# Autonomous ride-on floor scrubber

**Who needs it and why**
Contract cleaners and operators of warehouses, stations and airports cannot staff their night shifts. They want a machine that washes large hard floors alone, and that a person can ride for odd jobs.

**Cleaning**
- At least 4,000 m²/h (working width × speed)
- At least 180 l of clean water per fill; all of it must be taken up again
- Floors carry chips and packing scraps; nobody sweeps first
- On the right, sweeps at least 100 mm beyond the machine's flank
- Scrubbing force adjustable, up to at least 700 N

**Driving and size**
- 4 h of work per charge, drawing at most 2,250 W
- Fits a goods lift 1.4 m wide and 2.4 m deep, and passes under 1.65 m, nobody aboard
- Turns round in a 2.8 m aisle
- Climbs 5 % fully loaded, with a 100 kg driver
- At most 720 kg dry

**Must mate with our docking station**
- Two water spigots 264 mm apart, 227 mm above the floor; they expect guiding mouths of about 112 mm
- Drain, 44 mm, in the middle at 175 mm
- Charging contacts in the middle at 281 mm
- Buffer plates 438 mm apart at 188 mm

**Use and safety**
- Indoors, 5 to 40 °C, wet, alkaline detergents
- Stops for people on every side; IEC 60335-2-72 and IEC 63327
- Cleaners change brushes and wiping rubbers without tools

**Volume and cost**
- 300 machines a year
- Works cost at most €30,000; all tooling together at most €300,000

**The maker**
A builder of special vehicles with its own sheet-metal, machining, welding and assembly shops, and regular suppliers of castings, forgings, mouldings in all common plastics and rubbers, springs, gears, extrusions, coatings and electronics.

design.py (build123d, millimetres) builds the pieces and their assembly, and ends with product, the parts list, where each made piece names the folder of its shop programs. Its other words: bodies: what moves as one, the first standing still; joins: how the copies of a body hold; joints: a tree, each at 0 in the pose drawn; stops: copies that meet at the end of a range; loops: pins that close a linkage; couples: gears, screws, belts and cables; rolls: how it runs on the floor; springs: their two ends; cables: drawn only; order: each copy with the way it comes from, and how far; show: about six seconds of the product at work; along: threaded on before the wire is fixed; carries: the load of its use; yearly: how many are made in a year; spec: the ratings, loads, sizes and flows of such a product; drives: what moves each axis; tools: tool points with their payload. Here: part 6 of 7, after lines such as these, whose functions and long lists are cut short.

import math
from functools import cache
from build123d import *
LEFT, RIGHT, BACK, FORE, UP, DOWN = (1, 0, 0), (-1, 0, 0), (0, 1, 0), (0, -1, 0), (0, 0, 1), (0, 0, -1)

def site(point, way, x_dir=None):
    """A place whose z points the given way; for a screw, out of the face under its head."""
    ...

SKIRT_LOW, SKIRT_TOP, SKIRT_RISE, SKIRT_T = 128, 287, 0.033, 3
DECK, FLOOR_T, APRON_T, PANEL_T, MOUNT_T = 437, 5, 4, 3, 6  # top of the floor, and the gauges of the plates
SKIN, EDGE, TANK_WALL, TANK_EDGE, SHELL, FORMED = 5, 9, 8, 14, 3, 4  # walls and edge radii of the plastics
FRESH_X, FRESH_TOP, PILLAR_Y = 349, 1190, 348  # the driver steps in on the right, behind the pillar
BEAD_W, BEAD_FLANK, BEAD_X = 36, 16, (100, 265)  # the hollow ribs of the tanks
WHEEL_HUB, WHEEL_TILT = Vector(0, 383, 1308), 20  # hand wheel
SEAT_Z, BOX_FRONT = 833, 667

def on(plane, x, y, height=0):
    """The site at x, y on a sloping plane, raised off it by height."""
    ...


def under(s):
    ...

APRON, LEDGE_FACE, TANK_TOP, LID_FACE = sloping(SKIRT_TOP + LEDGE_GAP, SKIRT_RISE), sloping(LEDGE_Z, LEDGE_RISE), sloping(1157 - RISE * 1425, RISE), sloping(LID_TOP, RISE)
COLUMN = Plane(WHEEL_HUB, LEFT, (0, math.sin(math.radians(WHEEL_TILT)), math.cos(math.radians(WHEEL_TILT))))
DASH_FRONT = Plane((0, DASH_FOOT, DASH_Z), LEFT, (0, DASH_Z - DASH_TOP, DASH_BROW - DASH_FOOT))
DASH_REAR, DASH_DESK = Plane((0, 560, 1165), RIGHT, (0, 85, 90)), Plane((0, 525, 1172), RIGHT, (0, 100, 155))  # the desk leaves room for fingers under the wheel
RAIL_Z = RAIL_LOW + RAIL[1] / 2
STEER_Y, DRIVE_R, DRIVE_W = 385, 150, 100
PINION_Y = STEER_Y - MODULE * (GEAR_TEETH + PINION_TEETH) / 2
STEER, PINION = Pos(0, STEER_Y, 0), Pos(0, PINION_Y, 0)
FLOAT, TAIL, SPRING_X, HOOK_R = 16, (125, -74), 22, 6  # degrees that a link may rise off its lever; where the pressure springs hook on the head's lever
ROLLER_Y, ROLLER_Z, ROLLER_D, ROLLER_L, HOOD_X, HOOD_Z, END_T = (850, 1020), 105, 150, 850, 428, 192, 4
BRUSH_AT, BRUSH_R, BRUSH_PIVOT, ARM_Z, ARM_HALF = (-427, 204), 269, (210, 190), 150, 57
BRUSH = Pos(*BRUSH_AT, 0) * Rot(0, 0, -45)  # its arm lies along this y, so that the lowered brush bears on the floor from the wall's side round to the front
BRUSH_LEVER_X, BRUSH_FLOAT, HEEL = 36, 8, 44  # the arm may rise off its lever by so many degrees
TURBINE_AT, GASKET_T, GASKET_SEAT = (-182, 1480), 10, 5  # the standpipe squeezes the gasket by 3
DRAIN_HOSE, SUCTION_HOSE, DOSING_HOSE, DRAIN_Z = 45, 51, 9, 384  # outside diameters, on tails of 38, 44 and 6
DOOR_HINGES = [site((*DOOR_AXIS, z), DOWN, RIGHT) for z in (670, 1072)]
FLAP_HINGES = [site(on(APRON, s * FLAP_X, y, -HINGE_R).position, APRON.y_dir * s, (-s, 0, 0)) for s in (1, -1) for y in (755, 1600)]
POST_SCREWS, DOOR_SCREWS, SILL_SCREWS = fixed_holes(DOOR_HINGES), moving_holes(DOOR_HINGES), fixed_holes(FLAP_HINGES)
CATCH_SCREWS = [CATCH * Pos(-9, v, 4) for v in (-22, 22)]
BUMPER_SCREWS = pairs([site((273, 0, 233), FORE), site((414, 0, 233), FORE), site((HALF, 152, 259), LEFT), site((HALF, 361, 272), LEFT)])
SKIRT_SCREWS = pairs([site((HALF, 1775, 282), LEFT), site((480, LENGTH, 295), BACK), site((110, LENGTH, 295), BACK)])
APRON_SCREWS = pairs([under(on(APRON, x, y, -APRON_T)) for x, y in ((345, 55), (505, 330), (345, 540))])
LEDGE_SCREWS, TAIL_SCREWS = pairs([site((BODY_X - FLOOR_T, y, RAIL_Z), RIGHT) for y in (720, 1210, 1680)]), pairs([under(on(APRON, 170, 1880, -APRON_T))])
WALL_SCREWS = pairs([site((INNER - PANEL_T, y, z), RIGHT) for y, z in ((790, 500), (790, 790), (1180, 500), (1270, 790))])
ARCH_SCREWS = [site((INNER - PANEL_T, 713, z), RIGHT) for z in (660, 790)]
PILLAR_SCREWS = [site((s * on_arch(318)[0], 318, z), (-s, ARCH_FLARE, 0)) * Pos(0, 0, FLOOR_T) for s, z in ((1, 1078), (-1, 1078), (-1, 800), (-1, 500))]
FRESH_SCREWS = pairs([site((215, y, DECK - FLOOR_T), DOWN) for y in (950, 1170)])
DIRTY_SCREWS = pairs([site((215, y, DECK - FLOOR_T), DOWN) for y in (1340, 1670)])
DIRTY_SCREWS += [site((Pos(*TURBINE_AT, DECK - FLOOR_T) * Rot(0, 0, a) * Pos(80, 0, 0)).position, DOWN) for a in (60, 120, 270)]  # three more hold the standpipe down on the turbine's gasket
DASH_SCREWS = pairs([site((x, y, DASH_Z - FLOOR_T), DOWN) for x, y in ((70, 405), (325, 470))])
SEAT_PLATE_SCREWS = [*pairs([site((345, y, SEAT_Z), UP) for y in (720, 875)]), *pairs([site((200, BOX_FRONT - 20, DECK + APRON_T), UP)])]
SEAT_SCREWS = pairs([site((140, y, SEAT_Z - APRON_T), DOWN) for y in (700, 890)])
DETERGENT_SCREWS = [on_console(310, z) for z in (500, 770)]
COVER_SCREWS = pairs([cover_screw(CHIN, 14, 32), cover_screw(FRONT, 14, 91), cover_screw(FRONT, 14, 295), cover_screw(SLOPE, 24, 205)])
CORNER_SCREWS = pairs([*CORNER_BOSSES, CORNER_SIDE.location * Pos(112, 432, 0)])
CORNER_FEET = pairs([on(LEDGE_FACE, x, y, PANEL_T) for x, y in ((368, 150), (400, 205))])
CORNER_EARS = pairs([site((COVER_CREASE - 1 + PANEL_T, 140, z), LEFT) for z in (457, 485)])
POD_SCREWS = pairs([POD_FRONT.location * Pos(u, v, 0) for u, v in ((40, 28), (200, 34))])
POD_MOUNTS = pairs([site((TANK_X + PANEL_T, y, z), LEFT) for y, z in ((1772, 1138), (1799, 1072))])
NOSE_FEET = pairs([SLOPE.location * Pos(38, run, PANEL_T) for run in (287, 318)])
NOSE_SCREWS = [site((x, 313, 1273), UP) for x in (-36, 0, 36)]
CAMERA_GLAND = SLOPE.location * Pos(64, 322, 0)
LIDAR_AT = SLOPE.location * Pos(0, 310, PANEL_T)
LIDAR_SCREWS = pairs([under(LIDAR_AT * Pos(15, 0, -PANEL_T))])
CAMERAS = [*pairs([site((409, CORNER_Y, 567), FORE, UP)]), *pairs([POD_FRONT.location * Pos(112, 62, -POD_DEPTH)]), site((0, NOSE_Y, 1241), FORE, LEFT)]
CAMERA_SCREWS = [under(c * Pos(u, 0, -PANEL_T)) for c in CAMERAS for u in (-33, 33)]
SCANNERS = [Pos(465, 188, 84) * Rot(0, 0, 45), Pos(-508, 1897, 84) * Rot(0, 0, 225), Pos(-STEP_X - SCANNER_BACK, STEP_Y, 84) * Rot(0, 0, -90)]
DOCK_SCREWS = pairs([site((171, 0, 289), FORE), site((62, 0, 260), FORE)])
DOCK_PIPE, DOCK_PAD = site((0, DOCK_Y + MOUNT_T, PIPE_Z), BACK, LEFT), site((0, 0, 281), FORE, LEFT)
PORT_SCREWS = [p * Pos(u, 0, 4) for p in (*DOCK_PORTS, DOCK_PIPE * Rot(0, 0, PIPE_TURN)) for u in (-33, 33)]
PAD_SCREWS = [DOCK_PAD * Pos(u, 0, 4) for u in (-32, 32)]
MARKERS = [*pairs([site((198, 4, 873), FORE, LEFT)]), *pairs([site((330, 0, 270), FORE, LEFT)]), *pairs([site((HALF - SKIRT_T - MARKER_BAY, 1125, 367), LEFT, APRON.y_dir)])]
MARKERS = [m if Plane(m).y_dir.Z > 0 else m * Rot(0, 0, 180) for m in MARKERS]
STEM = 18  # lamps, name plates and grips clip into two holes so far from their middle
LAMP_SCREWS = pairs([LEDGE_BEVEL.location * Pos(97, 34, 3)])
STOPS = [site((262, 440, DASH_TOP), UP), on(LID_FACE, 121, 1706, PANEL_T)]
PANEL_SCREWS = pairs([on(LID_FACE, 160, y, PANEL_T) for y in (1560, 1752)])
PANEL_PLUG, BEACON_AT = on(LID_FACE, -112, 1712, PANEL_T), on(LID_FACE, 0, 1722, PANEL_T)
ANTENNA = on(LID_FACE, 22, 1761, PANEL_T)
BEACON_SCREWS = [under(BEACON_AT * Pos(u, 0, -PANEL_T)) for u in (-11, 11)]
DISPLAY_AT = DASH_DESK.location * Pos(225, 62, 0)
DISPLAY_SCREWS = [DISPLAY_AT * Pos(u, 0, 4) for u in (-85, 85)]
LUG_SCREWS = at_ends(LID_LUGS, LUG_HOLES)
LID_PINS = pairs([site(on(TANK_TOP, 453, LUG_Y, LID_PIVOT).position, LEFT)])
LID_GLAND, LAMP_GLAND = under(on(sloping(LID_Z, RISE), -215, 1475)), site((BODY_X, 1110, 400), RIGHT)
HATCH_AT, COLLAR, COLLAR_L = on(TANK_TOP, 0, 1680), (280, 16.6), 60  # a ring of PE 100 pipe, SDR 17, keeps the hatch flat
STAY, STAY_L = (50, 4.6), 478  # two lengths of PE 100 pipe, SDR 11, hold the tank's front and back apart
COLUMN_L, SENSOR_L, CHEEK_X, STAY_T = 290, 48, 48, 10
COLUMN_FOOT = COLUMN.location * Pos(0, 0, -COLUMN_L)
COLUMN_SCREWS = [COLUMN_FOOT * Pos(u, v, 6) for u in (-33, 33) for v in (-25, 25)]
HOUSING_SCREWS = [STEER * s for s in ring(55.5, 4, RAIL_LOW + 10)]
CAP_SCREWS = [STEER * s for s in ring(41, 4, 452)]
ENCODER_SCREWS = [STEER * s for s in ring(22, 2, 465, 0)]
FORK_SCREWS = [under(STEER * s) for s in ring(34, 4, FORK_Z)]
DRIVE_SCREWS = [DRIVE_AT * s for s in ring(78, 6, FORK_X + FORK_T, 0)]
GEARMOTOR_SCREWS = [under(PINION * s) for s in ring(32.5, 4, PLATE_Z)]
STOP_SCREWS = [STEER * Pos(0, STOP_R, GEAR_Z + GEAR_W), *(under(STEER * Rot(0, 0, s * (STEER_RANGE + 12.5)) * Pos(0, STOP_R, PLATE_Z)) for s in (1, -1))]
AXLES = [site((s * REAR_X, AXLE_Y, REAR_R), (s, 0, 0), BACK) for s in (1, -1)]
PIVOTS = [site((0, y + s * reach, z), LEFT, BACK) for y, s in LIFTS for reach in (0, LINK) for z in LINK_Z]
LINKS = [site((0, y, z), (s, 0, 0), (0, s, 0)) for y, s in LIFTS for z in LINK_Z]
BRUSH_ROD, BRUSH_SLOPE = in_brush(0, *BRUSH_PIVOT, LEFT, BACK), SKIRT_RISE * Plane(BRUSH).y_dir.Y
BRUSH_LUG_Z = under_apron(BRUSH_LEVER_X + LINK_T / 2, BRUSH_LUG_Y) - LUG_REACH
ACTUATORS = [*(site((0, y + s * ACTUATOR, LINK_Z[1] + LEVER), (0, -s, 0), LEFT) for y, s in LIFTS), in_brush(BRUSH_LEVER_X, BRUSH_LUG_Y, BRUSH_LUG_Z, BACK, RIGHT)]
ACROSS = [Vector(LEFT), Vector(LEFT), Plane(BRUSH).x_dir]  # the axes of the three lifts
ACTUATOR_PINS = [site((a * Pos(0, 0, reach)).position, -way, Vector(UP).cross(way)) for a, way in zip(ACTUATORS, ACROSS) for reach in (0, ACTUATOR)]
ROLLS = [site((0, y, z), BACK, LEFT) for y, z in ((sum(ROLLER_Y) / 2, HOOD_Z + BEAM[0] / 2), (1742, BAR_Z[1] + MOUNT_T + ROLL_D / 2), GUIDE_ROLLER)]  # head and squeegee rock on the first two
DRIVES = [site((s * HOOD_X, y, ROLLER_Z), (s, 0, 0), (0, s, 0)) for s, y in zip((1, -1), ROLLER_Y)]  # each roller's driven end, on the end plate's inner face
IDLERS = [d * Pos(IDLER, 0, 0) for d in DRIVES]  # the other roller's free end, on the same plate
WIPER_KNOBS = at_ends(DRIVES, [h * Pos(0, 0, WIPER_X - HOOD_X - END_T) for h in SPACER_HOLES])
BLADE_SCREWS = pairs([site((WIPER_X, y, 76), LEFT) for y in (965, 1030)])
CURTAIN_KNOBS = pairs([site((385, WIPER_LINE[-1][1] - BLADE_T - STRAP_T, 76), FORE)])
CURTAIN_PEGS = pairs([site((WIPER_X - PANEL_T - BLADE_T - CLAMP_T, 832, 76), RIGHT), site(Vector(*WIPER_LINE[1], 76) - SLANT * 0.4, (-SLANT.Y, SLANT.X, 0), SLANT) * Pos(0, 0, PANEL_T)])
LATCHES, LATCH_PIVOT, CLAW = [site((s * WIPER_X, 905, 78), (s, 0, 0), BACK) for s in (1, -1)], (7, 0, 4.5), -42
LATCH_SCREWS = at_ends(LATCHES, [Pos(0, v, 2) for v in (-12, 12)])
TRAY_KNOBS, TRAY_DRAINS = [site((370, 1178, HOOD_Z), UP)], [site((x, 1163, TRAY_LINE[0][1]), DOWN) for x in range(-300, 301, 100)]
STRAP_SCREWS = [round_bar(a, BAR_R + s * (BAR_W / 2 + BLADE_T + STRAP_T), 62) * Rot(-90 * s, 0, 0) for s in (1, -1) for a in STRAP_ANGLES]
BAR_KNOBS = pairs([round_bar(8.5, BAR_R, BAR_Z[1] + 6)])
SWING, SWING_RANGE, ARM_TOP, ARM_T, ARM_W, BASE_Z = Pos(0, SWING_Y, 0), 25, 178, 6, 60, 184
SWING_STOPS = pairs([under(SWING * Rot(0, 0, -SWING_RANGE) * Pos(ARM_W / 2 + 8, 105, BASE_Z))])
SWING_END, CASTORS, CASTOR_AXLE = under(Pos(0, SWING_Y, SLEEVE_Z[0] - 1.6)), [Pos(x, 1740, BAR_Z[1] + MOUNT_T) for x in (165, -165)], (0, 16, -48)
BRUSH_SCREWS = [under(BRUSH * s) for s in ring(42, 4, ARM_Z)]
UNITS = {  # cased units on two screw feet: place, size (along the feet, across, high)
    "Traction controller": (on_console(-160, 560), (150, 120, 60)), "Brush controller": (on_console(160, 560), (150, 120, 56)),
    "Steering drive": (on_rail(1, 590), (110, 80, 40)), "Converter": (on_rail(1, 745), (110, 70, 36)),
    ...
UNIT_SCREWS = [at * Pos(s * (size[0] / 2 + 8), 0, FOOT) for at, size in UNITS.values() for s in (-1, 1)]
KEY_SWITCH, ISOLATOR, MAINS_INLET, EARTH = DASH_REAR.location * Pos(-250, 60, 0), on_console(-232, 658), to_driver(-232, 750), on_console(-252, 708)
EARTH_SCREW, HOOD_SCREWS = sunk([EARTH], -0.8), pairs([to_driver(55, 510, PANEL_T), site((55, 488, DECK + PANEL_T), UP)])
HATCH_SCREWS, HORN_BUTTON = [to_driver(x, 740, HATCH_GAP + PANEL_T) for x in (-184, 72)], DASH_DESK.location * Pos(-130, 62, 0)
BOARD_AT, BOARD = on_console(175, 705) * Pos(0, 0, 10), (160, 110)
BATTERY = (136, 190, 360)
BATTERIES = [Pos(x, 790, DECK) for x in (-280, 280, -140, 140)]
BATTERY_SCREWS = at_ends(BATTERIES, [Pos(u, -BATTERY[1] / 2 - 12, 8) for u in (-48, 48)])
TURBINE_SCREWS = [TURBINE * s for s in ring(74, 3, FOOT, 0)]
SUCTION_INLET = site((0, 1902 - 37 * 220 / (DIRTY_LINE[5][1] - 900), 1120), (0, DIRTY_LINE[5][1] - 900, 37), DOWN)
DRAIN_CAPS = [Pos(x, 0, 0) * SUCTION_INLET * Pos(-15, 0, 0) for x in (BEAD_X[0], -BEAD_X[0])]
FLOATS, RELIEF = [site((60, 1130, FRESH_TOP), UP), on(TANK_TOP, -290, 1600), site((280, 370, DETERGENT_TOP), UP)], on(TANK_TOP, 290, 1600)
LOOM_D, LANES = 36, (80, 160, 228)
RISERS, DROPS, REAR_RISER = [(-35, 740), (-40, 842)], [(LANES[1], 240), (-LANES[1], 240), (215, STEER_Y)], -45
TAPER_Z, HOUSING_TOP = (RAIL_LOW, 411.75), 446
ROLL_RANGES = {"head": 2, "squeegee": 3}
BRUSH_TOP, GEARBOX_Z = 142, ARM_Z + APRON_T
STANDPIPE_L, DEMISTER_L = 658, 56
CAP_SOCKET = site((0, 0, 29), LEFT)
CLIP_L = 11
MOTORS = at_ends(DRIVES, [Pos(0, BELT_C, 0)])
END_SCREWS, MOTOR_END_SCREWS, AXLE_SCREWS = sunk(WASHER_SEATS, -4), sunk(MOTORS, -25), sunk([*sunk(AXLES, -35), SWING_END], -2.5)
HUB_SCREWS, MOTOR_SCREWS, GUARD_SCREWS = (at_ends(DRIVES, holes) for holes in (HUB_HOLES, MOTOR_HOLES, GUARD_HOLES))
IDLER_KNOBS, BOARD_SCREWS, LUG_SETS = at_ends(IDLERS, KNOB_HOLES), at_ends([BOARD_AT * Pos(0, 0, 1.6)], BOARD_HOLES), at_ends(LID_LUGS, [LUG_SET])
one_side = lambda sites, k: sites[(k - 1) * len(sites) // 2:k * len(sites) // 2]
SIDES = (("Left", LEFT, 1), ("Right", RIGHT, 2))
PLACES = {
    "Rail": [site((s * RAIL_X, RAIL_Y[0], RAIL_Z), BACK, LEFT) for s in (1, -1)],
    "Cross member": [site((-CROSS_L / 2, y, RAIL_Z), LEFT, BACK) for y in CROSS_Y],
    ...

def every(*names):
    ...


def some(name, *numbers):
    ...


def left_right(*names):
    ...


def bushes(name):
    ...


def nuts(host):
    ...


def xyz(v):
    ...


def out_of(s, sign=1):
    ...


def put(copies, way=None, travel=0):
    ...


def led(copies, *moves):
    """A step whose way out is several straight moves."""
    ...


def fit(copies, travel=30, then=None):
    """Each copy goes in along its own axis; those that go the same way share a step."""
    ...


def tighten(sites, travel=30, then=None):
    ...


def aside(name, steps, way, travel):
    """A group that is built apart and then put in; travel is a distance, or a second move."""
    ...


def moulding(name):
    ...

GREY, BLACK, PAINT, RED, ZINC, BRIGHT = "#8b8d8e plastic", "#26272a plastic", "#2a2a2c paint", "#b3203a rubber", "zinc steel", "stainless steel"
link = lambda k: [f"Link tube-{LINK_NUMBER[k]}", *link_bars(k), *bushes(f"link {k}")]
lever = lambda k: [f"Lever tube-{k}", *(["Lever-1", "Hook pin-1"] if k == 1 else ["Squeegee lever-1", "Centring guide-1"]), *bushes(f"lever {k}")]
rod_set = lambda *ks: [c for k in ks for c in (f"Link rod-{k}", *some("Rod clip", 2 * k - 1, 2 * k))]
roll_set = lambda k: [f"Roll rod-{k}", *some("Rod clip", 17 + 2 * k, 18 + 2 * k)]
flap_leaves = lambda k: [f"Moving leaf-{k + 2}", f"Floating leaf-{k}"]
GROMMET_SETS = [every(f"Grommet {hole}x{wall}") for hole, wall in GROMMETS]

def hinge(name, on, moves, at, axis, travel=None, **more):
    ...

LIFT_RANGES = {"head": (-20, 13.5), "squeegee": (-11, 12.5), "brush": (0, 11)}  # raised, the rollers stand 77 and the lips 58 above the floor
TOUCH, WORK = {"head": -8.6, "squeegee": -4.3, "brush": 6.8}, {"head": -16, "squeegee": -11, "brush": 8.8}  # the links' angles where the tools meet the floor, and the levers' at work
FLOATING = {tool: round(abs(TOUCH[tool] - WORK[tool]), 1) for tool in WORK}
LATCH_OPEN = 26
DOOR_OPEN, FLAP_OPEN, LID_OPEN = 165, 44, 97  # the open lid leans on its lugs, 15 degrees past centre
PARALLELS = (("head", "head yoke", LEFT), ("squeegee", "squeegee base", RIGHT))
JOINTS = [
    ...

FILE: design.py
    hinge("hand wheel", "frame", "hand wheel", WHEEL_HUB, COLUMN.z_dir, holds_by=["Column-1", "Column shaft-1"]),
    *(hinge(f"{side.lower()} wheel", "frame", f"{side.lower()} wheel", AXLES[k - 1], LEFT) for side, _, k in SIDES),
    *(joint for k, (tool, carrier, axis) in enumerate(PARALLELS) for joint in (
        hinge(f"{tool} lift", "frame", f"{tool} lever", PIVOTS[4 * k + 1], axis, LIFT_RANGES[tool], after={f"{tool} float": 0}),
        hinge(f"{tool} float", f"{tool} lever", f"{tool} upper link", PIVOTS[4 * k + 1], axis, (0, FLOAT), holds_by="load", after={f"{tool} lift": TOUCH[tool]}),
        hinge(f"{tool} lower link", "frame", f"{tool} lower link", PIVOTS[4 * k], axis), hinge(f"{tool} pivot", f"{tool} upper link", carrier, PIVOTS[4 * k + 3], axis))),
    *(hinge(f"{tool} roll", carrier, tool, at, BACK, (-ROLL_RANGES[tool], ROLL_RANGES[tool]), holds_by="load", after={f"{tool} lift": 6, f"{tool} float": 0}) for tool, carrier, at in zip(ROLL_RANGES, ("head yoke", "squeegee arm"), ROLLS)),
    *(joint for side, _, k in SIDES for name in [side.lower()] for joint in (
        hinge(f"{name} castor", "squeegee", f"{name} castor", CASTORS[k - 1], UP), hinge(f"{name} castor wheel", f"{name} castor", f"{name} castor wheel", PLACES["Castor wheel"][k - 1], LEFT),
        hinge(f"{name} latch", "head", f"{name} latch", LATCHES[k - 1] * Pos(LATCH_PIVOT), Plane(LATCHES[k - 1]).y_dir, (0, LATCH_OPEN), holds_by=[f"Latch lever-{k}", f"{side} curtain strap-1"]))),
    hinge("brush lift", "frame", "brush lever", BRUSH_ROD, ACROSS[2], LIFT_RANGES["brush"], after={"brush float": 0}),
    hinge("brush float", "brush lever", "brush arm", BRUSH_ROD, -ACROSS[2], (0, BRUSH_FLOAT), holds_by="load", after={"brush lift": TOUCH["brush"]}), hinge("side brush", "brush arm", "side brush", Pos(*BRUSH_AT, BRUSH_TOP), UP),
    *(joint for tool, at, axis in zip(WORK, ACTUATORS, ACROSS) for joint in (
        hinge(f"{tool} actuator", "frame", f"{tool} actuator", at, axis),
        {"name": f"{tool} ram", "type": "slide", "on": f"{tool} actuator", "moves": f"{tool} ram", "at": xyz(at), "axis": out_of(at)})),
    *(hinge(f"{name} {part}", "head", f"{name} {part}", places[k], LEFT) for k, name in enumerate(("front", "rear")) for part, places in (("roller", DRIVES), ("rotor", MOTORS), ("idler", IDLERS[::-1]))),
    hinge("swing", "squeegee base", "squeegee arm", SWING * Pos(0, 0, ARM_TOP), UP, (-SWING_RANGE, SWING_RANGE), after={"squeegee lift": WORK["squeegee"], "squeegee float": FLOATING["squeegee"]}),
    hinge("guide roller", "squeegee arm", "guide roller", ROLLS[2], BACK),
    hinge("door", "frame", "door", DOOR_HINGES[0], UP, (0, DOOR_OPEN), holds_by=["Catch-1", "Strike-1"]),
    *(hinge(f"{side.lower()} flap", "frame", f"{side.lower()} flap", FLAP_HINGES[2 * k - 2], APRON.y_dir * -way[0], (0, FLAP_OPEN), holds_by="hand") for side, way, k in SIDES),
    hinge("lid", "frame", "lid", LID_PINS[0], LEFT, (0, LID_OPEN), holds_by="hand")]  # its weight keeps it shut, and fully open
LOOPS = [*({"between": [f"{tool} lower link", carrier], "at": xyz(PIVOTS[4 * k + 2]), "axis": list(LEFT)} for k, (tool, carrier, _) in enumerate(PARALLELS)),
         *({"between": [f"{tool} ram", f"{tool} lever"], "at": xyz(pin), "axis": xyz(axis)} for tool, pin, axis in zip(WORK, ACTUATOR_PINS[1::2], ACROSS))]

# ---------------------------------------------------------------- order of assembly
sided = lambda name, travel: [step for side, way, _ in SIDES for step in put(f"{side} {name}", way, travel)]
numbered = lambda name, travel: [step for _, way, k in SIDES for step in put(f"{name}-{k}", way, travel)]
bearing = lambda name, k: [f"{name} bearing inner-{k}", f"{name} bearing outer-{k}"]
end_screw = lambda k: fit([f"End washer-{k}"]) + tighten(END_SCREWS[k - 1:k])
hung = lambda *rods: [step for k in rods for step in clipped(rod_set(k)[0], rod_set(k)[1:])]


def clipped(rod, clips):
    return (led(rod, (-260, 0, 0), (0, -190, 0), (0, 0, -330)) if rod == "Link rod-4" else put(rod, RIGHT, 260)) + put(clips, DOWN, 25)


def pinned(k):
    return led(f"Clevis pin-{k}", xyz(ACROSS[(k - 1) // 2] * -30), {2: (0, 25, -1), 4: (0, -25, -1), 6: (-127, -127, -180)}.get(k, (0, 0, -1))) + put(f"Pin clip-{k}", DOWN, 20)


def hung_link(k):
    """A welded link with its bushes; an upper one takes its lever between its bars."""
    (tube, near, far, *seats), way = link(k), out_of(LINKS[k - 1])
    steps = put(tube) + put(near, way, 20) + put(far, out_of(LINKS[k - 1], -1), 20) + fit(seats, 12)
    if k % 2 == 0:
        hub, *plates, first, second = lever(k // 2)
        steps += aside(f"lever {k // 2}", put(hub) + put(plates[0], way, 120) + put(plates[1], way if k == 2 else BACK, 120) + fit([first, second], 12), xyz(-Plane(LINKS[k - 1]).x_dir), 180)
    return aside(f"link {k}", steps, DOWN, 220 + 80 * (k % 2 == 0)) + hung(k if k < 3 else k + 2)


def rocking(k):
    shaft, *clips = roll_set(k)
    return put(shaft, BACK, 110) + put(clips, UP, 25)


def roller_drive(k):
    way = out_of(DRIVES[k - 1])
    back = [-c for c in way]
    steps = (put(f"Roller housing-{k}") + put(bearing("Roller", 2 * k - 1), back, 30) + put(f"Roller seal-{k}", back, 12) + put(f"Roller spacer-{k}", way, 30) + put(bearing("Roller", 2 * k), way, 20)
             + put(f"Roller shaft-{k}", back, 70) + fit([f"Cross pin-{k}"], 50) + fit([f"Key-{k + 1}"], 10))
    belt = [{"put": [f"Belt-{k}"], "in_place": "wound"}]  # an endless belt, laid on while the motor stands low in its slots
    return (aside(f"hub {k}", steps, back, 30) + tighten(HUB_SCREWS[4 * k - 4:4 * k]) + put([f"Roller motor-{k}", f"Motor shaft-{k}"], back, 30) + tighten(MOTOR_SCREWS[4 * k - 4:4 * k])
            + put([f"Large pulley-{k}", f"Small pulley-{k}"], way, 30) + belt + end_screw(k + 3) + fit([f"Pulley washer-{k}"]) + tighten(MOTOR_END_SCREWS[k - 1:k])
            + put(f"Belt guard-{k}", way, 40) + tighten(GUARD_SCREWS[2 * k - 2:2 * k], 40))


def idler(k):
    way = out_of(IDLERS[k - 1])
    back = [-c for c in way]
    hub = put(f"Idler hub-{k}") + put(bearing("Roller", k + 4), way, 25)
    return (put(f"Roller-{3 - k}", way, 900) + aside(f"idler {k}", put(f"Idler plate-{k}") + put(f"Idler pin-{k}", back, 15) + aside(f"idler hub {k}", hub, back, 25) + end_screw(k + 5), way, 50)
            + tighten(IDLER_KNOBS[2 * k - 2:2 * k]))


def wiper(side, way, k):
    inward, corner = [-c for c in way], (way[0], -1, 0)
    steps = (put(f"{side} carrier") + fit([f"Knob nut-{k + 4}"], 10) + put(f"Side blade-{k}", inward, 10) + put(f"Blade strap-{k}", inward, 10) + tighten(one_side(BLADE_SCREWS, k)) + put(f"{side} curtain", corner, 20)
             + put(f"{side} curtain strap", corner, 20) + tighten(one_side(CURTAIN_KNOBS, k) + one_side(CURTAIN_PEGS, k)) + put([f"Latch-{k}", f"Latch lever-{k}"], way, 20) + tighten(one_side(LATCH_SCREWS, k)))
    return aside(f"wiper {k}", steps, way, 30)


def camera(k):
    return fit([f"Camera-{k}"]) + tighten(CAMERA_SCREWS[2 * k - 2:2 * k], 10)


def mounted_units(on_rails):
    """The cased units on the cover rails, or all the others."""
    return [step for k, (name, (at, _)) in enumerate(UNITS.items()) if (abs(out_of(at)[0]) == 1) == on_rails for step in put(name, out_of(at), 150) + tighten(UNIT_SCREWS[2 * k:2 * k + 2], 120)]


def each_side(steps):
    return [step for side in SIDES for step in steps(*side)]


WELDING = (put(every("Cross member")) + numbered("Rail", 60) + put("Steering plate", DOWN, 30) + numbered("Axle post", 30) + numbered("Stub axle", 90) + put(every("Link hanger"), DOWN, 80)
           + put("Actuator lug-1", FORE, 30) + put("Actuator lug-2", BACK, 30) + put("Step beam", DOWN, 30) + put(["Scanner hanger", "Tip post"], DOWN, 30) + numbered("Apron hanger", 30) + put(left_right("apron"), DOWN, 30) + put("Dock plate", DOWN, 60) + put(every("Dock brace"), DOWN, 60)
           + put(["Scanner bracket", "Tip lug", "Actuator lug-3", "Brush hanger", "Brush post"], DOWN, 30) + put("Deck", UP, 120) + put("Rear apron", DOWN, 30) + put("Rear scanner bracket", DOWN, 30)
           + put(["Console", *left_right("side plate")], UP, 30) + put([*every("Column cheek"), *left_right("cover rail")], FORE, 110) + put(["Column bracket", "Nose stay"], FORE, 100)
           + fit(nuts("Deck"), 220) + fit([nut for host in ("Rear apron", *left_right("apron", "cover rail", "side plate")) for nut in nuts(host)], 8))
GROMMETING = fit([grommet for grommets in GROMMET_SETS for grommet in grommets if grommet not in ("Grommet 24x4-1", "Grommet 16x4-1")], 48)
KINGPIN_UNIT = (put("Kingpin") + put("Kingpin seal", UP, 100) + put("Taper bearing cone-1", UP, 80)
                + aside("housing", put("Steering housing") + put("Taper bearing cup-1", DOWN, 35) + put("Taper bearing cup-2", UP, 40), UP, 100)
                + put("Taper bearing cone-2", UP, 40) + put("Lock nut", UP, 25) + put("Magnet holder", UP, 15) + put("Magnet", UP, 10))  # pressed and set on the bench
STEERING = (aside("kingpin", KINGPIN_UNIT, UP, 140) + tighten(HOUSING_SCREWS[:2], 85) + tighten(HOUSING_SCREWS[2:], 85)
            + aside("gear motor", put(["Steering motor", "Steering shaft"]) + fit(["Key-1"], 10) + put("Pinion", DOWN, 30) + end_screw(1), UP, 130) + tighten(GEARMOTOR_SCREWS) + tighten(STOP_SCREWS[1:])
            + aside("gear", put("Steering gear") + tighten(STOP_SCREWS[:1]), DOWN, 60) + put("Fork", DOWN, 60) + fit(["Cross pin-3"], 60) + tighten(FORK_SCREWS, 50)
            + led(["Wheel drive", "Drive wheel"], (-163, 0, 0), (0, 0, -350)) + tighten(DRIVE_SCREWS) + put("Steering cap", UP, 15) + tighten(CAP_SCREWS, 20) + put("Encoder", UP, 15) + tighten(ENCODER_SCREWS, 22))
ELECTRICS = ([{"group": "detergent tank", "steps": moulding("Detergent tank") + put(["Filler cap-2", "Detergent float"], UP, 380) + put("Dosing fitting", DOWN, 15)}]
             + led("@detergent tank", (0, 0, 25), (0, 40, 0), (300, 0, 0)) + tighten(DETERGENT_SCREWS)
             + put("Isolator", FORE, 130) + put(["Isolator nut", "Mains inlet"], BACK, 50) + put("Inlet nut", FORE, 130) + put("Earth tag", FORE, 10) + tighten(EARTH_SCREW)
             + mounted_units(False) + fit(every("Board standoff")) + put("Board", FORE, 150) + tighten(BOARD_SCREWS) + mounted_units(True)
             + led(["Column", "Column shaft"], xyz(COLUMN.z_dir * (SENSOR_L + 3)), (0, 22, 0), (0, 0, 220)) + tighten(COLUMN_SCREWS)
             + put("Steering hood", (0, 1, 1), 60) + tighten(HOOD_SCREWS) + aside("fuse hatch", put("Fuse hatch") + put("Hatch gasket", FORE, 10), BACK, 60) + tighten(HATCH_SCREWS)
             + fit(every("Tip roller"), 10) + fit(every("Tip screw"), 45))
DOCKING = put([*every("Dock port"), "Dock pipe"], BACK, 100) + tighten(PORT_SCREWS[:4], 200) + tighten(PORT_SCREWS[4:], 70) + fit(every("Dock standoff"))
BODYWORK = (
    aside("front ledge", moulding("Front ledge") + put("Lamp", out_of(LAMP_SCREWS[0]), 20) + tighten(LAMP_SCREWS), FORE, 600) + tighten(APRON_SCREWS)
    + each_side(lambda side, way, k: aside(f"ledge {k}", moulding(f"{side} ledge") + fit([f"Side marker-{k}"]) + put(some("Fixed leaf", 2 * k + 1, 2 * k + 2), DOWN, 20) + tighten(SILL_SCREWS[4 * k - 4:4 * k]), way, 500))
    + tighten(LEDGE_SCREWS, 100) + tighten(TAIL_SCREWS)
    + aside("dirty tank", moulding("Dirty tank") + put(["Standpipe", "Rinse lance", "Drain fitting", "Drain elbow-1"], DOWN, 730) + led("Demister", (0, 0, DEMISTER_L + 1), (0, 200, 0), (182, 0, 0), (0, 0, 200))
            + put(every("Tank stay"), FORE, STAY_L + 10) + put("Hatch collar", out_of(HATCH_AT), COLLAR_L + 10)
            + put(["Suction inlet", *every("Drain cap")], out_of(SUCTION_INLET), 100)
            + put(["Long float", "Relief valve", "Lid seal", *every("Lid lug")], out_of(HATCH_AT), 220) + tighten(LUG_SCREWS, 70), (0, 0, 8), (0, 420, 540)) + tighten(DIRTY_SCREWS)
    + each_side(lambda side, way, k: aside(f"wall {k}", moulding(f"{side} wall") + fit([f"Side badge-{k}"]), UP, 850)) + tighten(WALL_SCREWS, 70)
    + aside("fresh tank", moulding("Fresh tank") + fit([*every("Tank fitting"), "Drain elbow-2", "Filler cap-1"]) + put("Level sensor", UP, 750), UP, 860) + tighten(FRESH_SCREWS)
    + aside("front cover", put("Front cover") + put([*every("Cover marker"), "Badge"], FORE, 20) + fit(["Grommet 16x4-1"], 10) + put("Cover seal", BACK, 20), (0, -1, 0.88), 320) + tighten(COVER_SCREWS) + put("Lamp guard", FORE, 80)
    + each_side(lambda side, way, k: aside(f"corner {k}", put(f"{side} corner bracket") + fit(nuts(f"{side} corner bracket"), 8) + camera(k), way, 150)) + tighten(CORNER_FEET + CORNER_EARS)
    + aside("arch", moulding("Left arch") + put(some("Fixed leaf", 1, 2), FORE, 20) + tighten(POST_SCREWS) + put("Catch", BACK, 30) + tighten(CATCH_SCREWS), UP, 820)
    + aside("pillar", moulding("Right pillar"), UP, 820) + tighten(ARCH_SCREWS, 70) + tighten(PILLAR_SCREWS, 40, (0, 140, 0))
    + each_side(lambda side, way, k: aside(f"corner cover {k}", put(f"{side} corner") + put(f"{side} camera cap", FORE, 60), FORE, 200)) + tighten(CORNER_SCREWS, 50)
    + led("Battery-1", (100, 0, 0), (0, 0, 900)) + led("Battery-2", (-100, 0, 0), (0, 0, 900)) + put(some("Battery", 3, 4), UP, 900) + tighten(BATTERY_SCREWS, 30, (0, -60, 0))
    + aside("seat", put("Seat plate") + fit(["Grommet 24x4-1"], 10) + put("Seat", UP, 20) + tighten(SEAT_SCREWS), UP, 900) + tighten(SEAT_PLATE_SCREWS[:4]) + tighten(SEAT_PLATE_SCREWS[4:], 20, (0, -70, 0))
    + aside("dash", moulding("Dash") + put(["Stop button-1", "Stop head-1"], UP, 50) + fit(["Stop nut-1"], 130) + put("Key switch", out_of(KEY_SWITCH), 50) + put("Key nut", out_of(KEY_SWITCH, -1), 130)
            + put("Horn button", out_of(HORN_BUTTON), 50) + led("Button nut", xyz(DASH_DESK.z_dir * -38), (40, 0, 0), (0, -10, -90))
            + put("Display", out_of(DISPLAY_AT), 20) + tighten(DISPLAY_SCREWS), out_of(COLUMN_FOOT), 220) + tighten(DASH_SCREWS[:2], 150, (0, 90, 0)) + tighten(DASH_SCREWS[2:], 150, (0, 90, 0))
    + fit(every("Nose spacer"), 20) + aside("nose", put("Nose bracket") + camera(5) + put("Lidar", out_of(LIDAR_AT), 20) + tighten(LIDAR_SCREWS), out_of(LIDAR_AT), 60) + tighten(NOSE_FEET)
    + put("Nose", xyz(DASH_FRONT.z_dir), 150) + tighten(NOSE_SCREWS) + put("Hand wheel", out_of(COLUMN_FOOT), 30) + end_screw(2)
    + each_side(lambda side, way, k: aside(f"pod {k}", put(f"{side} pod bracket") + fit(nuts(f"{side} pod bracket"), 8), way, 30)) + tighten(POD_MOUNTS) + camera(3) + camera(4) + fit(every("Pod standoff")) + sided("pod", 110) + tighten(POD_SCREWS)
    + aside("lid", moulding("Lid") + aside("panel", put("Service panel") + put(["Beacon", "Beacon lens"], UP, 20) + tighten(BEACON_SCREWS) + put(["Stop button-2", "Stop head-2"], out_of(STOPS[1]), 50) + fit(["Stop nut-2"], 50)
                                           + put(["Service plug", "Antenna"], out_of(PANEL_PLUG), 25) + fit(every("Plug nut"), 25), out_of(PANEL_PLUG), 60) + tighten(PANEL_SCREWS), out_of(HATCH_AT), 120) + fit(every("Lid pin"), 275) + fit(every("Set screw")))
HEAD = (put("Hood") + put("Spray bar", FORE, 20) + put("Spray nipple", UP, 10) + put("Hood beam", UP, 20) + put("Roll sleeve-1", BACK, 80) + put("Tray shelf", DOWN, 20) + numbered("End plate", 20)
        + fit([*every("Wiper post"), *every("Knob nut")[:4]], 10) + fit(bushes("roll 1"), 12)
        + aside("yoke", put(every("Yoke plate")) + numbered("Head lug", 20), UP, 80) + rocking(1)
        + roller_drive(1) + roller_drive(2) + idler(1) + idler(2) + aside("tray", moulding("Debris tray"), LEFT, 900) + tighten(TRAY_KNOBS) + each_side(wiper) + tighten(WIPER_KNOBS))
SQUEEGEE_BAR = (put("Squeegee bar") + put("Front blade", DOWN, 80) + put("Front strap", DOWN, 80) + put("Rear blade", BACK, 30) + put("Rear strap", BACK, 30) + tighten(STRAP_SCREWS)
                + put(every("Roller plate"), UP, 20) + put(every("End roller"), UP, 20) + put(every("Roller screw"), UP, 35) + fit(every("Stiff nut M6"), 15))
BAR_HOLDER = (put("Bar holder") + put("Roll sleeve-2", UP, 20) + fit(bushes("roll 2"), 12)
              + each_side(lambda side, way, k: put([f"Castor {part}-{k}" for part in ("stem", "fork", "wheel")], DOWN, 40)) + fit(every("Castor nut")))
SQUEEGEE_ARM = (put("Squeegee arm") + put("Arm beam", DOWN, 20) + put(["Swing sleeve", *every("Roll cheek")], DOWN, 45) + put(every("Guide lug"), UP, 20) + fit(every("Swing bush"), 15)
                + fit(every("Short anchor")) + aside("guide roller", put("Roll sleeve-3") + fit(bushes("roll 3"), 12), UP, 50) + rocking(3))
SQUEEGEE = (put("Squeegee base") + put(every("Link lug", "Swing pin"), UP, 60) + tighten(SWING_STOPS) + fit(every("Stiff nut M10"), 15) + fit(every("Long anchor"))
            + aside("squeegee arm", SQUEEGEE_ARM, DOWN, 50) + fit(["Axle washer-3"]) + tighten(AXLE_SCREWS[2:]) + put(every("Centring spring"), DOWN, 30)
            + aside("bar holder", BAR_HOLDER, DOWN, 60) + rocking(2) + aside("squeegee bar", SQUEEGEE_BAR, DOWN, 60) + tighten(BAR_KNOBS))
SIDE_BRUSH = put("Brush arm") + fit(bushes("brush arm"), 12) + put(["Brush motor", "Brush shaft"], UP, 60) + tighten(BRUSH_SCREWS)
BRUSH_LEVER = put("Brush lever tube") + put("Brush lever", xyz(ACROSS[2]), 30) + fit(bushes("brush lever"), 12)
LIFT_GEAR = (aside("turbine", put("Turbine") + put("Turbine gasket", UP, 20), DOWN, 150) + tighten(TURBINE_SCREWS, 150) + [step for k in (1, 2) for step in put([f"Actuator-{k}", f"Ram-{k}"], DOWN, 60) + pinned(2 * k - 1)]
             + hung_link(2) + pinned(2) + hung_link(1) + hung_link(4) + pinned(4) + put(["Turnbuckle", *every("Link spacer")], DOWN, 220) + hung(5) + aside("squeegee", SQUEEGEE, DOWN, 360) + hung(7, 8))
BRUSHES = (aside("head", HEAD, DOWN, 360) + hung(3, 4) + each_side(lambda side, way, k: led(f"Pressure spring-{k}", (45 * way[0], 0, 0), (0, -110, -110), (0, 0, -250)))
           + put(["Actuator-3", "Ram-3"], DOWN, 150) + pinned(5) + aside("brush lever", BRUSH_LEVER, DOWN, 200) + pinned(6)
           + aside("brush arm", SIDE_BRUSH, DOWN, 200) + put("Brush rod", xyz(-ACROSS[2]), 150) + put(some("Rod clip", 17, 18), DOWN, 25) + put("Side brush", DOWN, 30) + end_screw(3))
WHEELS = each_side(lambda side, way, k: aside(f"wheel {k}", put(f"Rear wheel-{k}") + put(bearing("Wheel", 2 * k - 1), [-c for c in way], 20) + put(f"Wheel spacer-{k}", way, 60) + put(bearing("Wheel", 2 * k), way, 20), way, 80))
CLOSING = (
    aside("dock", put("Dock face") + put("Dock pad", FORE, 10) + tighten(PAD_SCREWS) + fit(every("Pad nut"), 10), FORE, 100) + tighten(DOCK_SCREWS) + fit(every("Buffer"))
    + each_side(lambda side, way, k: aside(f"bumper {k}", put(f"{side} bumper") + fit([f"Bumper marker-{k}"]), (0.2 * way[0], -1, 0), 60)) + put("Rear skirt", BACK, 250) + tighten(BUMPER_SCREWS + SKIRT_SCREWS)
    + each_side(lambda side, way, k: aside(f"flap {k}", put(f"{side} flap") + put(flap_leaves(k), DOWN, 20), way, 60))
    + aside("door", moulding("Left door") + put("Strike", RIGHT, 20) + put("Grip", FORE, 20) + put(some("Moving leaf", 1, 2), BACK, 20) + tighten(DOOR_SCREWS), LEFT, 80)
    + fit(every("Hinge pin")[:2], 70) + fit(every("Hinge pin")[2:], 66, (0, 0, -330)))

# ---------------------------------------------------------------- cables and hoses
def cable(d, corners, *moving, finish="black rubber"):
    """Runs on the frame through its corners, bent at three diameters; then loops freely to each (body, corners) that follows."""
    through = []
    for body, points in [("frame", corners)] * bool(corners) + list(moving):
        points = [p.position if isinstance(p, Location) else Vector(p) for p in points]
        legs = [b - a for a, b in zip(points, points[1:]) if (b - a).length > 0.01]
        at, marks = points[0], [(points[0], legs[0])]
        for k, (a, b) in enumerate(zip(legs, legs[1:])):
            at += a
            run = min(3.1 * d * math.tan(math.radians(a.get_angle(b)) / 2), a.length * (0.49 if k else 0.98), b.length * (0.49 if k < len(legs) - 2 else 0.98))
            marks += [(at - a.normalized() * run, a), (at + b.normalized() * run, b)] * (run > 0.5)
        through += [[body, xyz(p), xyz(way.normalized())] for p, way in (*marks, (points[-1], legs[-1]))]
    return {"d": d, "finish": finish, "through": through}


def lane(trunk, k):
    """The k-th of nine places side by side in a loom."""
    return [Vector(p) + Vector(k % 3 - 1, k // 3 - 1, (k + k // 3) % 3 - 1) * 6 for p in trunk]


LOOM_Y, TRUNK_Y = 150, 88  # the planes before the console in which leads run from unit to unit, and down to the first cross member
mouth_of = lambda at, reach: [at.position, (at * Pos(0, 0, reach)).position]


def socket(name, u=0, lead=45):
    """The mouth of a unit's socket, and a point beyond its plug."""
    at, (_, wide, high) = UNITS[name]
    return mouth_of(at * Pos(u, 16 - wide / 2, high + 8), lead)


def plug(name, u, y=LOOM_Y):
    """From a socket into the plane of the loom."""
    mouth, beyond = socket(name, u)
    return [mouth, Vector(mouth.X, min(y, beyond.Y), mouth.Z) if abs(mouth.X - beyond.X) < 1 else beyond]


def board_plug(u, v):
    mouth = (BOARD_AT * Pos(u, v, 11)).position
    return [mouth, Vector(mouth.X, LOOM_Y, mouth.Z)]


def joining(first, second):
    """Two ends, joined by a straight run."""
    return [*first, *second[::-1]]


def downward(end, x, k, y):
    """From an end down to the first cross member, and back under the deck as far as y, in the k-th place of the holes at x."""
    head = lane([(min(abs(x), 180) * math.copysign(1, x), TRUNK_Y, 0)], k)[0]
    return [*end, *(Vector(head.X, head.Y, z) for z in (end[-1].Z, 490) if end[-1].Z > 570), *lane([(x, TRUNK_Y, RAIL_Z), (x, y, RAIL_Z)], k)]


def forward(end, s, k):
    """The same way, and down through the steering plate on one side."""
    return [*downward(end, s * DROPS[0][0], k, DROPS[0][1]), *lane([(s * DROPS[0][0], DROPS[0][1], 262)], k)]


def to_wheel(d, end, k):
    """A hanging loop, twice as long as its span, lets the fork turn from lock to lock."""
    x, y = DROPS[2]
    return cable(d, [*downward(end, LANES[2], k, y)[:-1], *lane([(x, y, RAIL_Z), (x, y, 255), (x - 15, y + 130, 255)], k)],
                 ("fork", [Vector(p) + Vector(7 * (k - 4), 0, 0) for p in ((115, y + 100, 295), (115, y, 295), (115, y, DRIVE_R + 65))]))


def from_cockpit(start, k, end):
    """Through the grommet at the console's foot."""
    return [*start, *(Vector(-105 + 6 * k, y, 468) for y in (325, LOOM_Y)), *end[::-1]]


def from_dash(start, k, end):
    return [*start, *lane([(190, 435, 1165), (190, 435, 1075), (190, 255, 1075), (190, LOOM_Y, 975)], k), *end[::-1]]


REAR = [(REAR_RISER, 1700, RAIL_Z), (REAR_RISER, 1872, RAIL_Z), (REAR_RISER, 1872, 590), (REAR_RISER, 1907, 712), (REAR_RISER, 1916, 900), (REAR_RISER, 1882, 1190)]
under_lid = lambda x, y: on(TANK_TOP, x, y, 6).position
to_axle = lambda end, k: [*downward(end, -LANES[2], k, 1200), *lane([(-LANES[0], 1245, RAIL_Z), (-LANES[0], 1640, RAIL_Z)], k)]
over_tank = lambda end, k: [*to_axle(end, k), *lane(REAR, k), under_lid(lane(REAR, k)[-1].X, 1884), under_lid(lane(REAR, k)[-1].X, 1826 + 6 * (k // 3))]
to_lid = lambda x, y: [under_lid(x, 1600 + y), under_lid(-185, 1600 + y)]  # from here a lead loops round to the lid's gland
safety = lambda k: plug("Safety controller", 5 * k - 42)
computer = lambda k: plug("Computer", 13 * k - 72)
terminal = lambda u: mouth_of(ISOLATOR * Pos(u, 0, 48), 85)
BUS_Z, CELLS_X, CLEAR_HOSE = DECK + BATTERY[2] + 13, sorted(b.position.X for b in BATTERIES), "#c9ccc8 plastic"

POLES = ((RED, -1), ("black rubber", 1))
LIFT_PLUGS, LOAD_PLUGS, LEVEL_PLUG = [board_plug(12 + 24 * k, 43) for k in range(3)], [board_plug(-16 + 19 * k, -42) for k in range(5)], board_plug(-47, -43)
POWER = [
    *(cable(12, [(a, y, BUS_Z), (b, y, BUS_Z)], finish=finish) for a, b in zip(CELLS_X, CELLS_X[1:]) for y, finish in ((730, RED), (850, "black rubber"))),
    cable(12, [(-132, 738, BUS_Z - 7), (-34, 738, BUS_Z - 7), (-40, 738, RAIL_Z), (-73, 640, RAIL_Z), (-73, TRUNK_Y, RAIL_Z), (-73, TRUNK_Y, 570), *terminal(-14)[::-1]], finish=RED),
    cable(12, [(-132, 842, BUS_Z - 7), (-34, 842, BUS_Z - 7), (-42, 842, RAIL_Z), (-87, 720, RAIL_Z), (-87, TRUNK_Y, RAIL_Z), (-87, TRUNK_Y, 620), *plug("Main fuse", 0)[::-1]]),
    cable(12, joining(terminal(14), plug("Main fuse", -40, 162)), finish=RED), cable(12, joining(plug("Main fuse", 27), plug("Contactor", -16)), finish=RED),
    cable(12, joining(plug("Contactor", 15), plug("Contactor-2", -8)), finish=RED),
    *(cable(12, joining(plug("Contactor-2", u, 135), plug(name, v, 135)), finish=RED) for u, name, v in ((4, "Traction controller", 60), (16, "Brush controller", -60), (16, "Fuse box", 45))),
    cable(12, joining(plug("Main fuse", -13, 135), plug("Traction controller", 46, 135))), cable(12, joining(plug("Traction controller", 33, 115), plug("Brush controller", -46, 115))),
    *(cable(8.5, joining(plug("Charger", -90 + 6 * s), plug("Main fuse", 27 - 14 * s, 130)), finish=finish) for finish, s in POLES),
    *(cable(8.5, [*forward(plug("Dock relay", -16 + 6 * s), -1, 4 + s)[:-1], (-DROPS[0][0] + 6 * s, DROPS[0][1], 281), (4.4 * s, 190, 281), DOCK_PAD * Pos(4.4 * s, 0, 0)], finish=finish) for finish, s in POLES),
    *(cable(8.5, joining(plug("Dock relay", 8 + 6 * s), plug("Main fuse", 27 - 14 * s)), finish=finish) for finish, s in POLES),
    cable(9, joining(mouth_of(MAINS_INLET * under(Pos(0, 0, -42)), 100), plug("Charger", -40))),
    cable(3.5, joining(mouth_of(MAINS_INLET * under(Pos(7, 0, -42)), 24), [*mouth_of(EARTH * site((17.8, 0, 2.45), LEFT), 22), (EARTH * Pos(40, 0, 40)).position]), finish="#6fae2e plastic"),
    cable(8, joining(plug("Main fuse", -27), plug("Fuse box", -45))), cable(7, joining(plug("Fuse box", 32), plug("Steering drive", 38))), cable(7, joining(plug("Fuse box", 19), board_plug(-68, 35))),
    cable(6, joining(plug("Fuse box", 6), plug("Converter", -35))), cable(5, joining(plug("Fuse box", -30), safety(0))), cable(5, joining(plug("Converter", 35), computer(0))),
    cable(6, joining(plug("Fuse box", -12), plug("Side brush drive", 18)))]
SAFETY_LEADS = [
    *(cable(4, joining(safety(1 + k), plug(name, u))) for k, (name, u) in enumerate((
        ("Contactor", 0), ("Contactor-2", -19), ("Dock relay", 27), ("Charger", 0), ("Converter", 0), ("Traction controller", -60), ("Brush controller", -33), ("Steering drive", -38)))),
    cable(5, from_dash(mouth_of(KEY_SWITCH * under(Pos(0, 0, -45)), 22), 4, safety(9))), cable(5, from_dash([STOPS[0] * Pos(0, 0, -45), (262, 440, 1165)], 3, safety(10))),
    cable(5, [*mouth_of(under(COLUMN_FOOT * Pos(0, 0, -SENSOR_L)), 57), (0, LOOM_Y, 925), *safety(11)[::-1]]),
    cable(4, from_cockpit(mouth_of(STEER * site((-28, -6, HOUSING_TOP + 13), RIGHT), 65), 0, safety(12))), to_wheel(4, safety(13), 1),
    cable(6, [*forward(safety(14), 1, 2), (260, 180, 240), *mouth_of(SCANNERS[0] * site((-40, 20, 86), RIGHT), 35)[::-1]]),
    cable(6, [*to_axle(safety(15), 6), (-90, 1690, 300), (-230, 1800, 296), (-425, 1925, 290), *mouth_of(SCANNERS[1] * site((-40, 25, 86), RIGHT), 30)[::-1]]),
    cable(6, [*forward(safety(16), -1, 2), (-200, 290, 275), (-204, 400, 280), (-290, 540, 240), (-340, 560, 200), *mouth_of(SCANNERS[2] * site((40, 20, 86), LEFT), 30)[::-1]]),
    cable(6, [*over_tank(safety(17), 3), under_lid(-244, 1826), *to_lid(-244, 0)],
          ("lid", [LID_GLAND * Pos(25, 0, 6), LID_GLAND * Pos(0, 0, 6), LID_GLAND * Pos(0, 0, -40), (-60, 1600, 1230), STOPS[1] * Pos(0, 0, -68), STOPS[1] * Pos(0, 0, -45)])),
    *(cable(4, [], ("lid", [at * Pos(0, 0, -depth), at * Pos(0, 0, -50), STOPS[1] * Pos(-30, 0, -36), STOPS[1] * Pos(-9, 0, -36)])) for at, depth in ((BEACON_AT, 0), (PANEL_PLUG, 20)))]
BUS = [
    cable(5, joining(computer(11), plug("Safety controller", 46))), cable(5, joining(computer(10), plug("Steering drive", 22))),
    cable(5, joining(plug("Steering drive", -22), plug("Brush controller", -20))), cable(5, joining(plug("Brush controller", -8), plug("Traction controller", 21))),
    cable(5, joining(board_plug(-27, 43), computer(9))), cable(5, joining(plug("Modem", 0), computer(8))), cable(5, joining(plug("Traction controller", -11), plug("Side brush drive", 0))),
    cable(4, [(-72, 760, 770), (-24, 760, 770), (-26, 748, 412), (-80, 640, 412), (-80, TRUNK_Y + 12, 412), *plug("Traction controller", 11, 100)[::-1]]),
    cable(4, [(0, 745, SEAT_Z + 8), (0, 745, 780), (-24, 740, 740), (-26, 740, 416), (-80, 650, 392), (-80, TRUNK_Y - 12, 392), *plug("Traction controller", 3, 100)[::-1]]),
    cable(5, from_cockpit(mouth_of(UNITS["Pedal"][0] * site((-20, -43, 16), FORE), 20), -1, plug("Traction controller", -5)))]
to_actuator = lambda end, k, shift: (  # the ways to the three actuators, and each one's end
    (downward(end, LANES[0], 4 + 3 * shift, 720), ("head actuator", [(80, 795 - 8 * shift, 410), (57, 795 - 8 * shift, 410)])),
    ([*downward(end, LANES[2], 6 + shift, 1380 + 8 * shift), (170, 1380 + 8 * shift, RAIL_Z)], ("squeegee actuator", [(80, 1380 + 8 * shift, 410), (57, 1380 + 8 * shift, 410)])),
    ([*forward(end, -1, 6 + shift), (-262, 225, 250)], ("brush actuator", [BRUSH * Pos(x, 55 + 8 * shift, BRUSH_LUG_Z) for x in (80, BRUSH_LEVER_X + 18)])))[k]
from_below = lambda name, u, *way: [*way, *socket(name, u, 25)[::-1]]
MOTOR_LEADS = [
    to_wheel(12, plug("Traction controller", -46), 3), to_wheel(12, plug("Traction controller", -32), 5), to_wheel(7, plug("Traction controller", -18), 4),
    cable(8, [*socket("Steering drive", 4), (0, LOOM_Y, 590), (0, PINION_Y - 39, 590)]),
    cable(4, from_cockpit(mouth_of(STEER * site((-28, 6, HOUSING_TOP + 13), RIGHT), 70), 1, plug("Steering drive", -9))),
    cable(10, [*downward(plug("Brush controller", 10), LANES[1], 3, 500), (145, 550, 345), (140, 740, 345)], ("head", [(150, ROLLER_Y[0], 250), (202, ROLLER_Y[0], 250)])),
    cable(10, downward(plug("Brush controller", 28), -LANES[1], 8, 930), ("head", [(-160, ROLLER_Y[1], 250), (-202, ROLLER_Y[1], 250)])),
    cable(8, [*downward(plug("Brush controller", 46), -LANES[1], 0, 930), (-166, 1350, RAIL_Z), (TURBINE_AT[0], 1385, 340), (TURBINE_AT[0], TURBINE_AT[1] - 44, 340)]),
    *(cable(d, *to_actuator(end, k, shift)) for k in range(3) for d, end, shift in ((5, LIFT_PLUGS[k], 0), (4, board_plug(-65, -39), 1))),
    cable(6, [*forward(plug("Side brush drive", -18), -1, 1), (-262, 195, 250), (-330, 150, 240)], ("brush arm", [BRUSH * Pos(x, -10, GEARBOX_Z + 52) for x in (75, 45)])),
    cable(5, [*downward(LOAD_PLUGS[0], LANES[2], 1, 925), *from_below("Horn", 0, (228, 1000, 350), (340, 1000, 350))]),
    cable(4, from_dash(mouth_of(under(HORN_BUTTON * Pos(0, 0, -40)), 14), 7, LOAD_PLUGS[0])),
    cable(5, [*downward(LOAD_PLUGS[1], LANES[0], 5, 925), *from_below("Water pump", 30, (78, 1040, 400), (78, 1040, 329))]),
    cable(5, [*downward(LOAD_PLUGS[2], LANES[0], 3, 925), *from_below("Water valve", -15, (34, 1080, 339))]),
    cable(4, [*downward(LOAD_PLUGS[3], LANES[0], 1, 925), *from_below("Detergent pump", 0, (20, 950, 344))])]


def corner_camera(s, at, k):
    inward = [(s * 296, 140, at.position.Z), (s * 296, LOOM_Y, 840), (s * 200, LOOM_Y, 840)]
    return cable(4, [*mouth_of(under(at), 26), *inward, *computer(k)[::-1]])


def pod_camera(s, at, k):
    out = [(s * 470, 1866, 1075), (s * 444, 1864, 1100), (s * 440, 1856, 1170), under_lid(s * 440, 1850), under_lid(s * 380, 1838)]
    return cable(4, [*over_tank(computer(6 + k), k), *out[::-1], *mouth_of(under(at), 20)[::-1]])


SENSOR_LEADS = [
    cable(4, [*over_tank(plug("Modem", 30), 5), under_lid(-234, 1832), *to_lid(-234, 8)],
          ("lid", [LID_GLAND * Pos(25, 6, 6), LID_GLAND * Pos(0, 6, 6), LID_GLAND * Pos(0, 6, -40), (-20, 1650, 1235), ANTENNA * Pos(0, 0, -45), ANTENNA * Pos(0, 0, -16)])),
    *(corner_camera(s, at, k) for s, at, k in zip((1, -1), CAMERAS, (4, 5))), *(pod_camera(s, at, k) for s, at, k in zip((1, -1), CAMERAS[2:], (0, 1))),
    cable(4, [(30, 315, 1228.5), (30, 312, 1205), (60, 285, 1178), *(CAMERA_GLAND * Pos(0, 0, h) for h in (22, -22)), (64, 278, 1000), (70, LOOM_Y, 965), *computer(3)[::-1]]),
    cable(5, [*mouth_of(under(LIDAR_AT), 25), (0, 215, 1050), (0, LOOM_Y, 975), *computer(2)[::-1]]),
    cable(5, from_dash([*mouth_of(under(DISPLAY_AT), 30), (-150, 450, 1165)], 5, computer(1))),
    cable(4, [*over_tank(LEVEL_PLUG, 7), under_lid(-262, 1826), under_lid(-262, 1600), FLOATS[1] * Pos(13, 0, 5)]),
    cable(4, [*over_tank(LEVEL_PLUG, 8), under_lid(-262, 1826), under_lid(-262, 1530), under_lid(0, 1530), under_lid(0, 1460), (0, 1429, 1163), (0, 1429, FRESH_TOP + 5), FLOATS[0] * Pos(0, 13, 5)]),
    cable(4, [FLOATS[2] * Pos(0, 0, 7), FLOATS[2] * Pos(0, 0, 30), (255, 330, 860), (255, LOOM_Y, 860), *LEVEL_PLUG[::-1]])]
stem = lambda marker, side, wall, reach=18: [marker * Pos(side * STEM, 0, -wall - CLIP_L - more) for more in (0, reach)]
LAMP_LEADS = [
    cable(4, [*LOAD_PLUGS[4], (198, 140, 840), *stem(MARKERS[0], 1, FORMED)[::-1]]), cable(4, [*stem(MARKERS[0], -1, FORMED), *stem(MARKERS[1], 1, FORMED)[::-1]]),
    cable(4, [*stem(MARKERS[1], -1, FORMED), (-100, 60, 700), (0, 75, 430), (0, 47, 394)]),
    *(cable(4, [*forward(LOAD_PLUGS[4], s, 0), (s * 305, 150, 266), *stem(marker, -s, SKIRT_T, 40)[::-1]]) for s, marker in zip((1, -1), MARKERS[2:])),
    *(cable(4, [*downward(LOAD_PLUGS[4], s * LANES[2], 2, 1110), (s * 240, 1110, 360), (s * 330, 1110, 360), (s * 430, 1110, 400), (s * 490, 1110, 400), *stem(marker, 1, SKIN)[::-1]])
      for s, marker in zip((1, -1), MARKERS[4:]))]
parked = lambda k: [(BEAD_X[0] * (1 - 2 * k), y, z) for y, z in ((1780, DRAIN_Z), (1900, DRAIN_Z), (1925, 880))] + [DRAIN_CAPS[k] * CAP_SOCKET * Pos(0, 0, h) for h in (150, -10)]
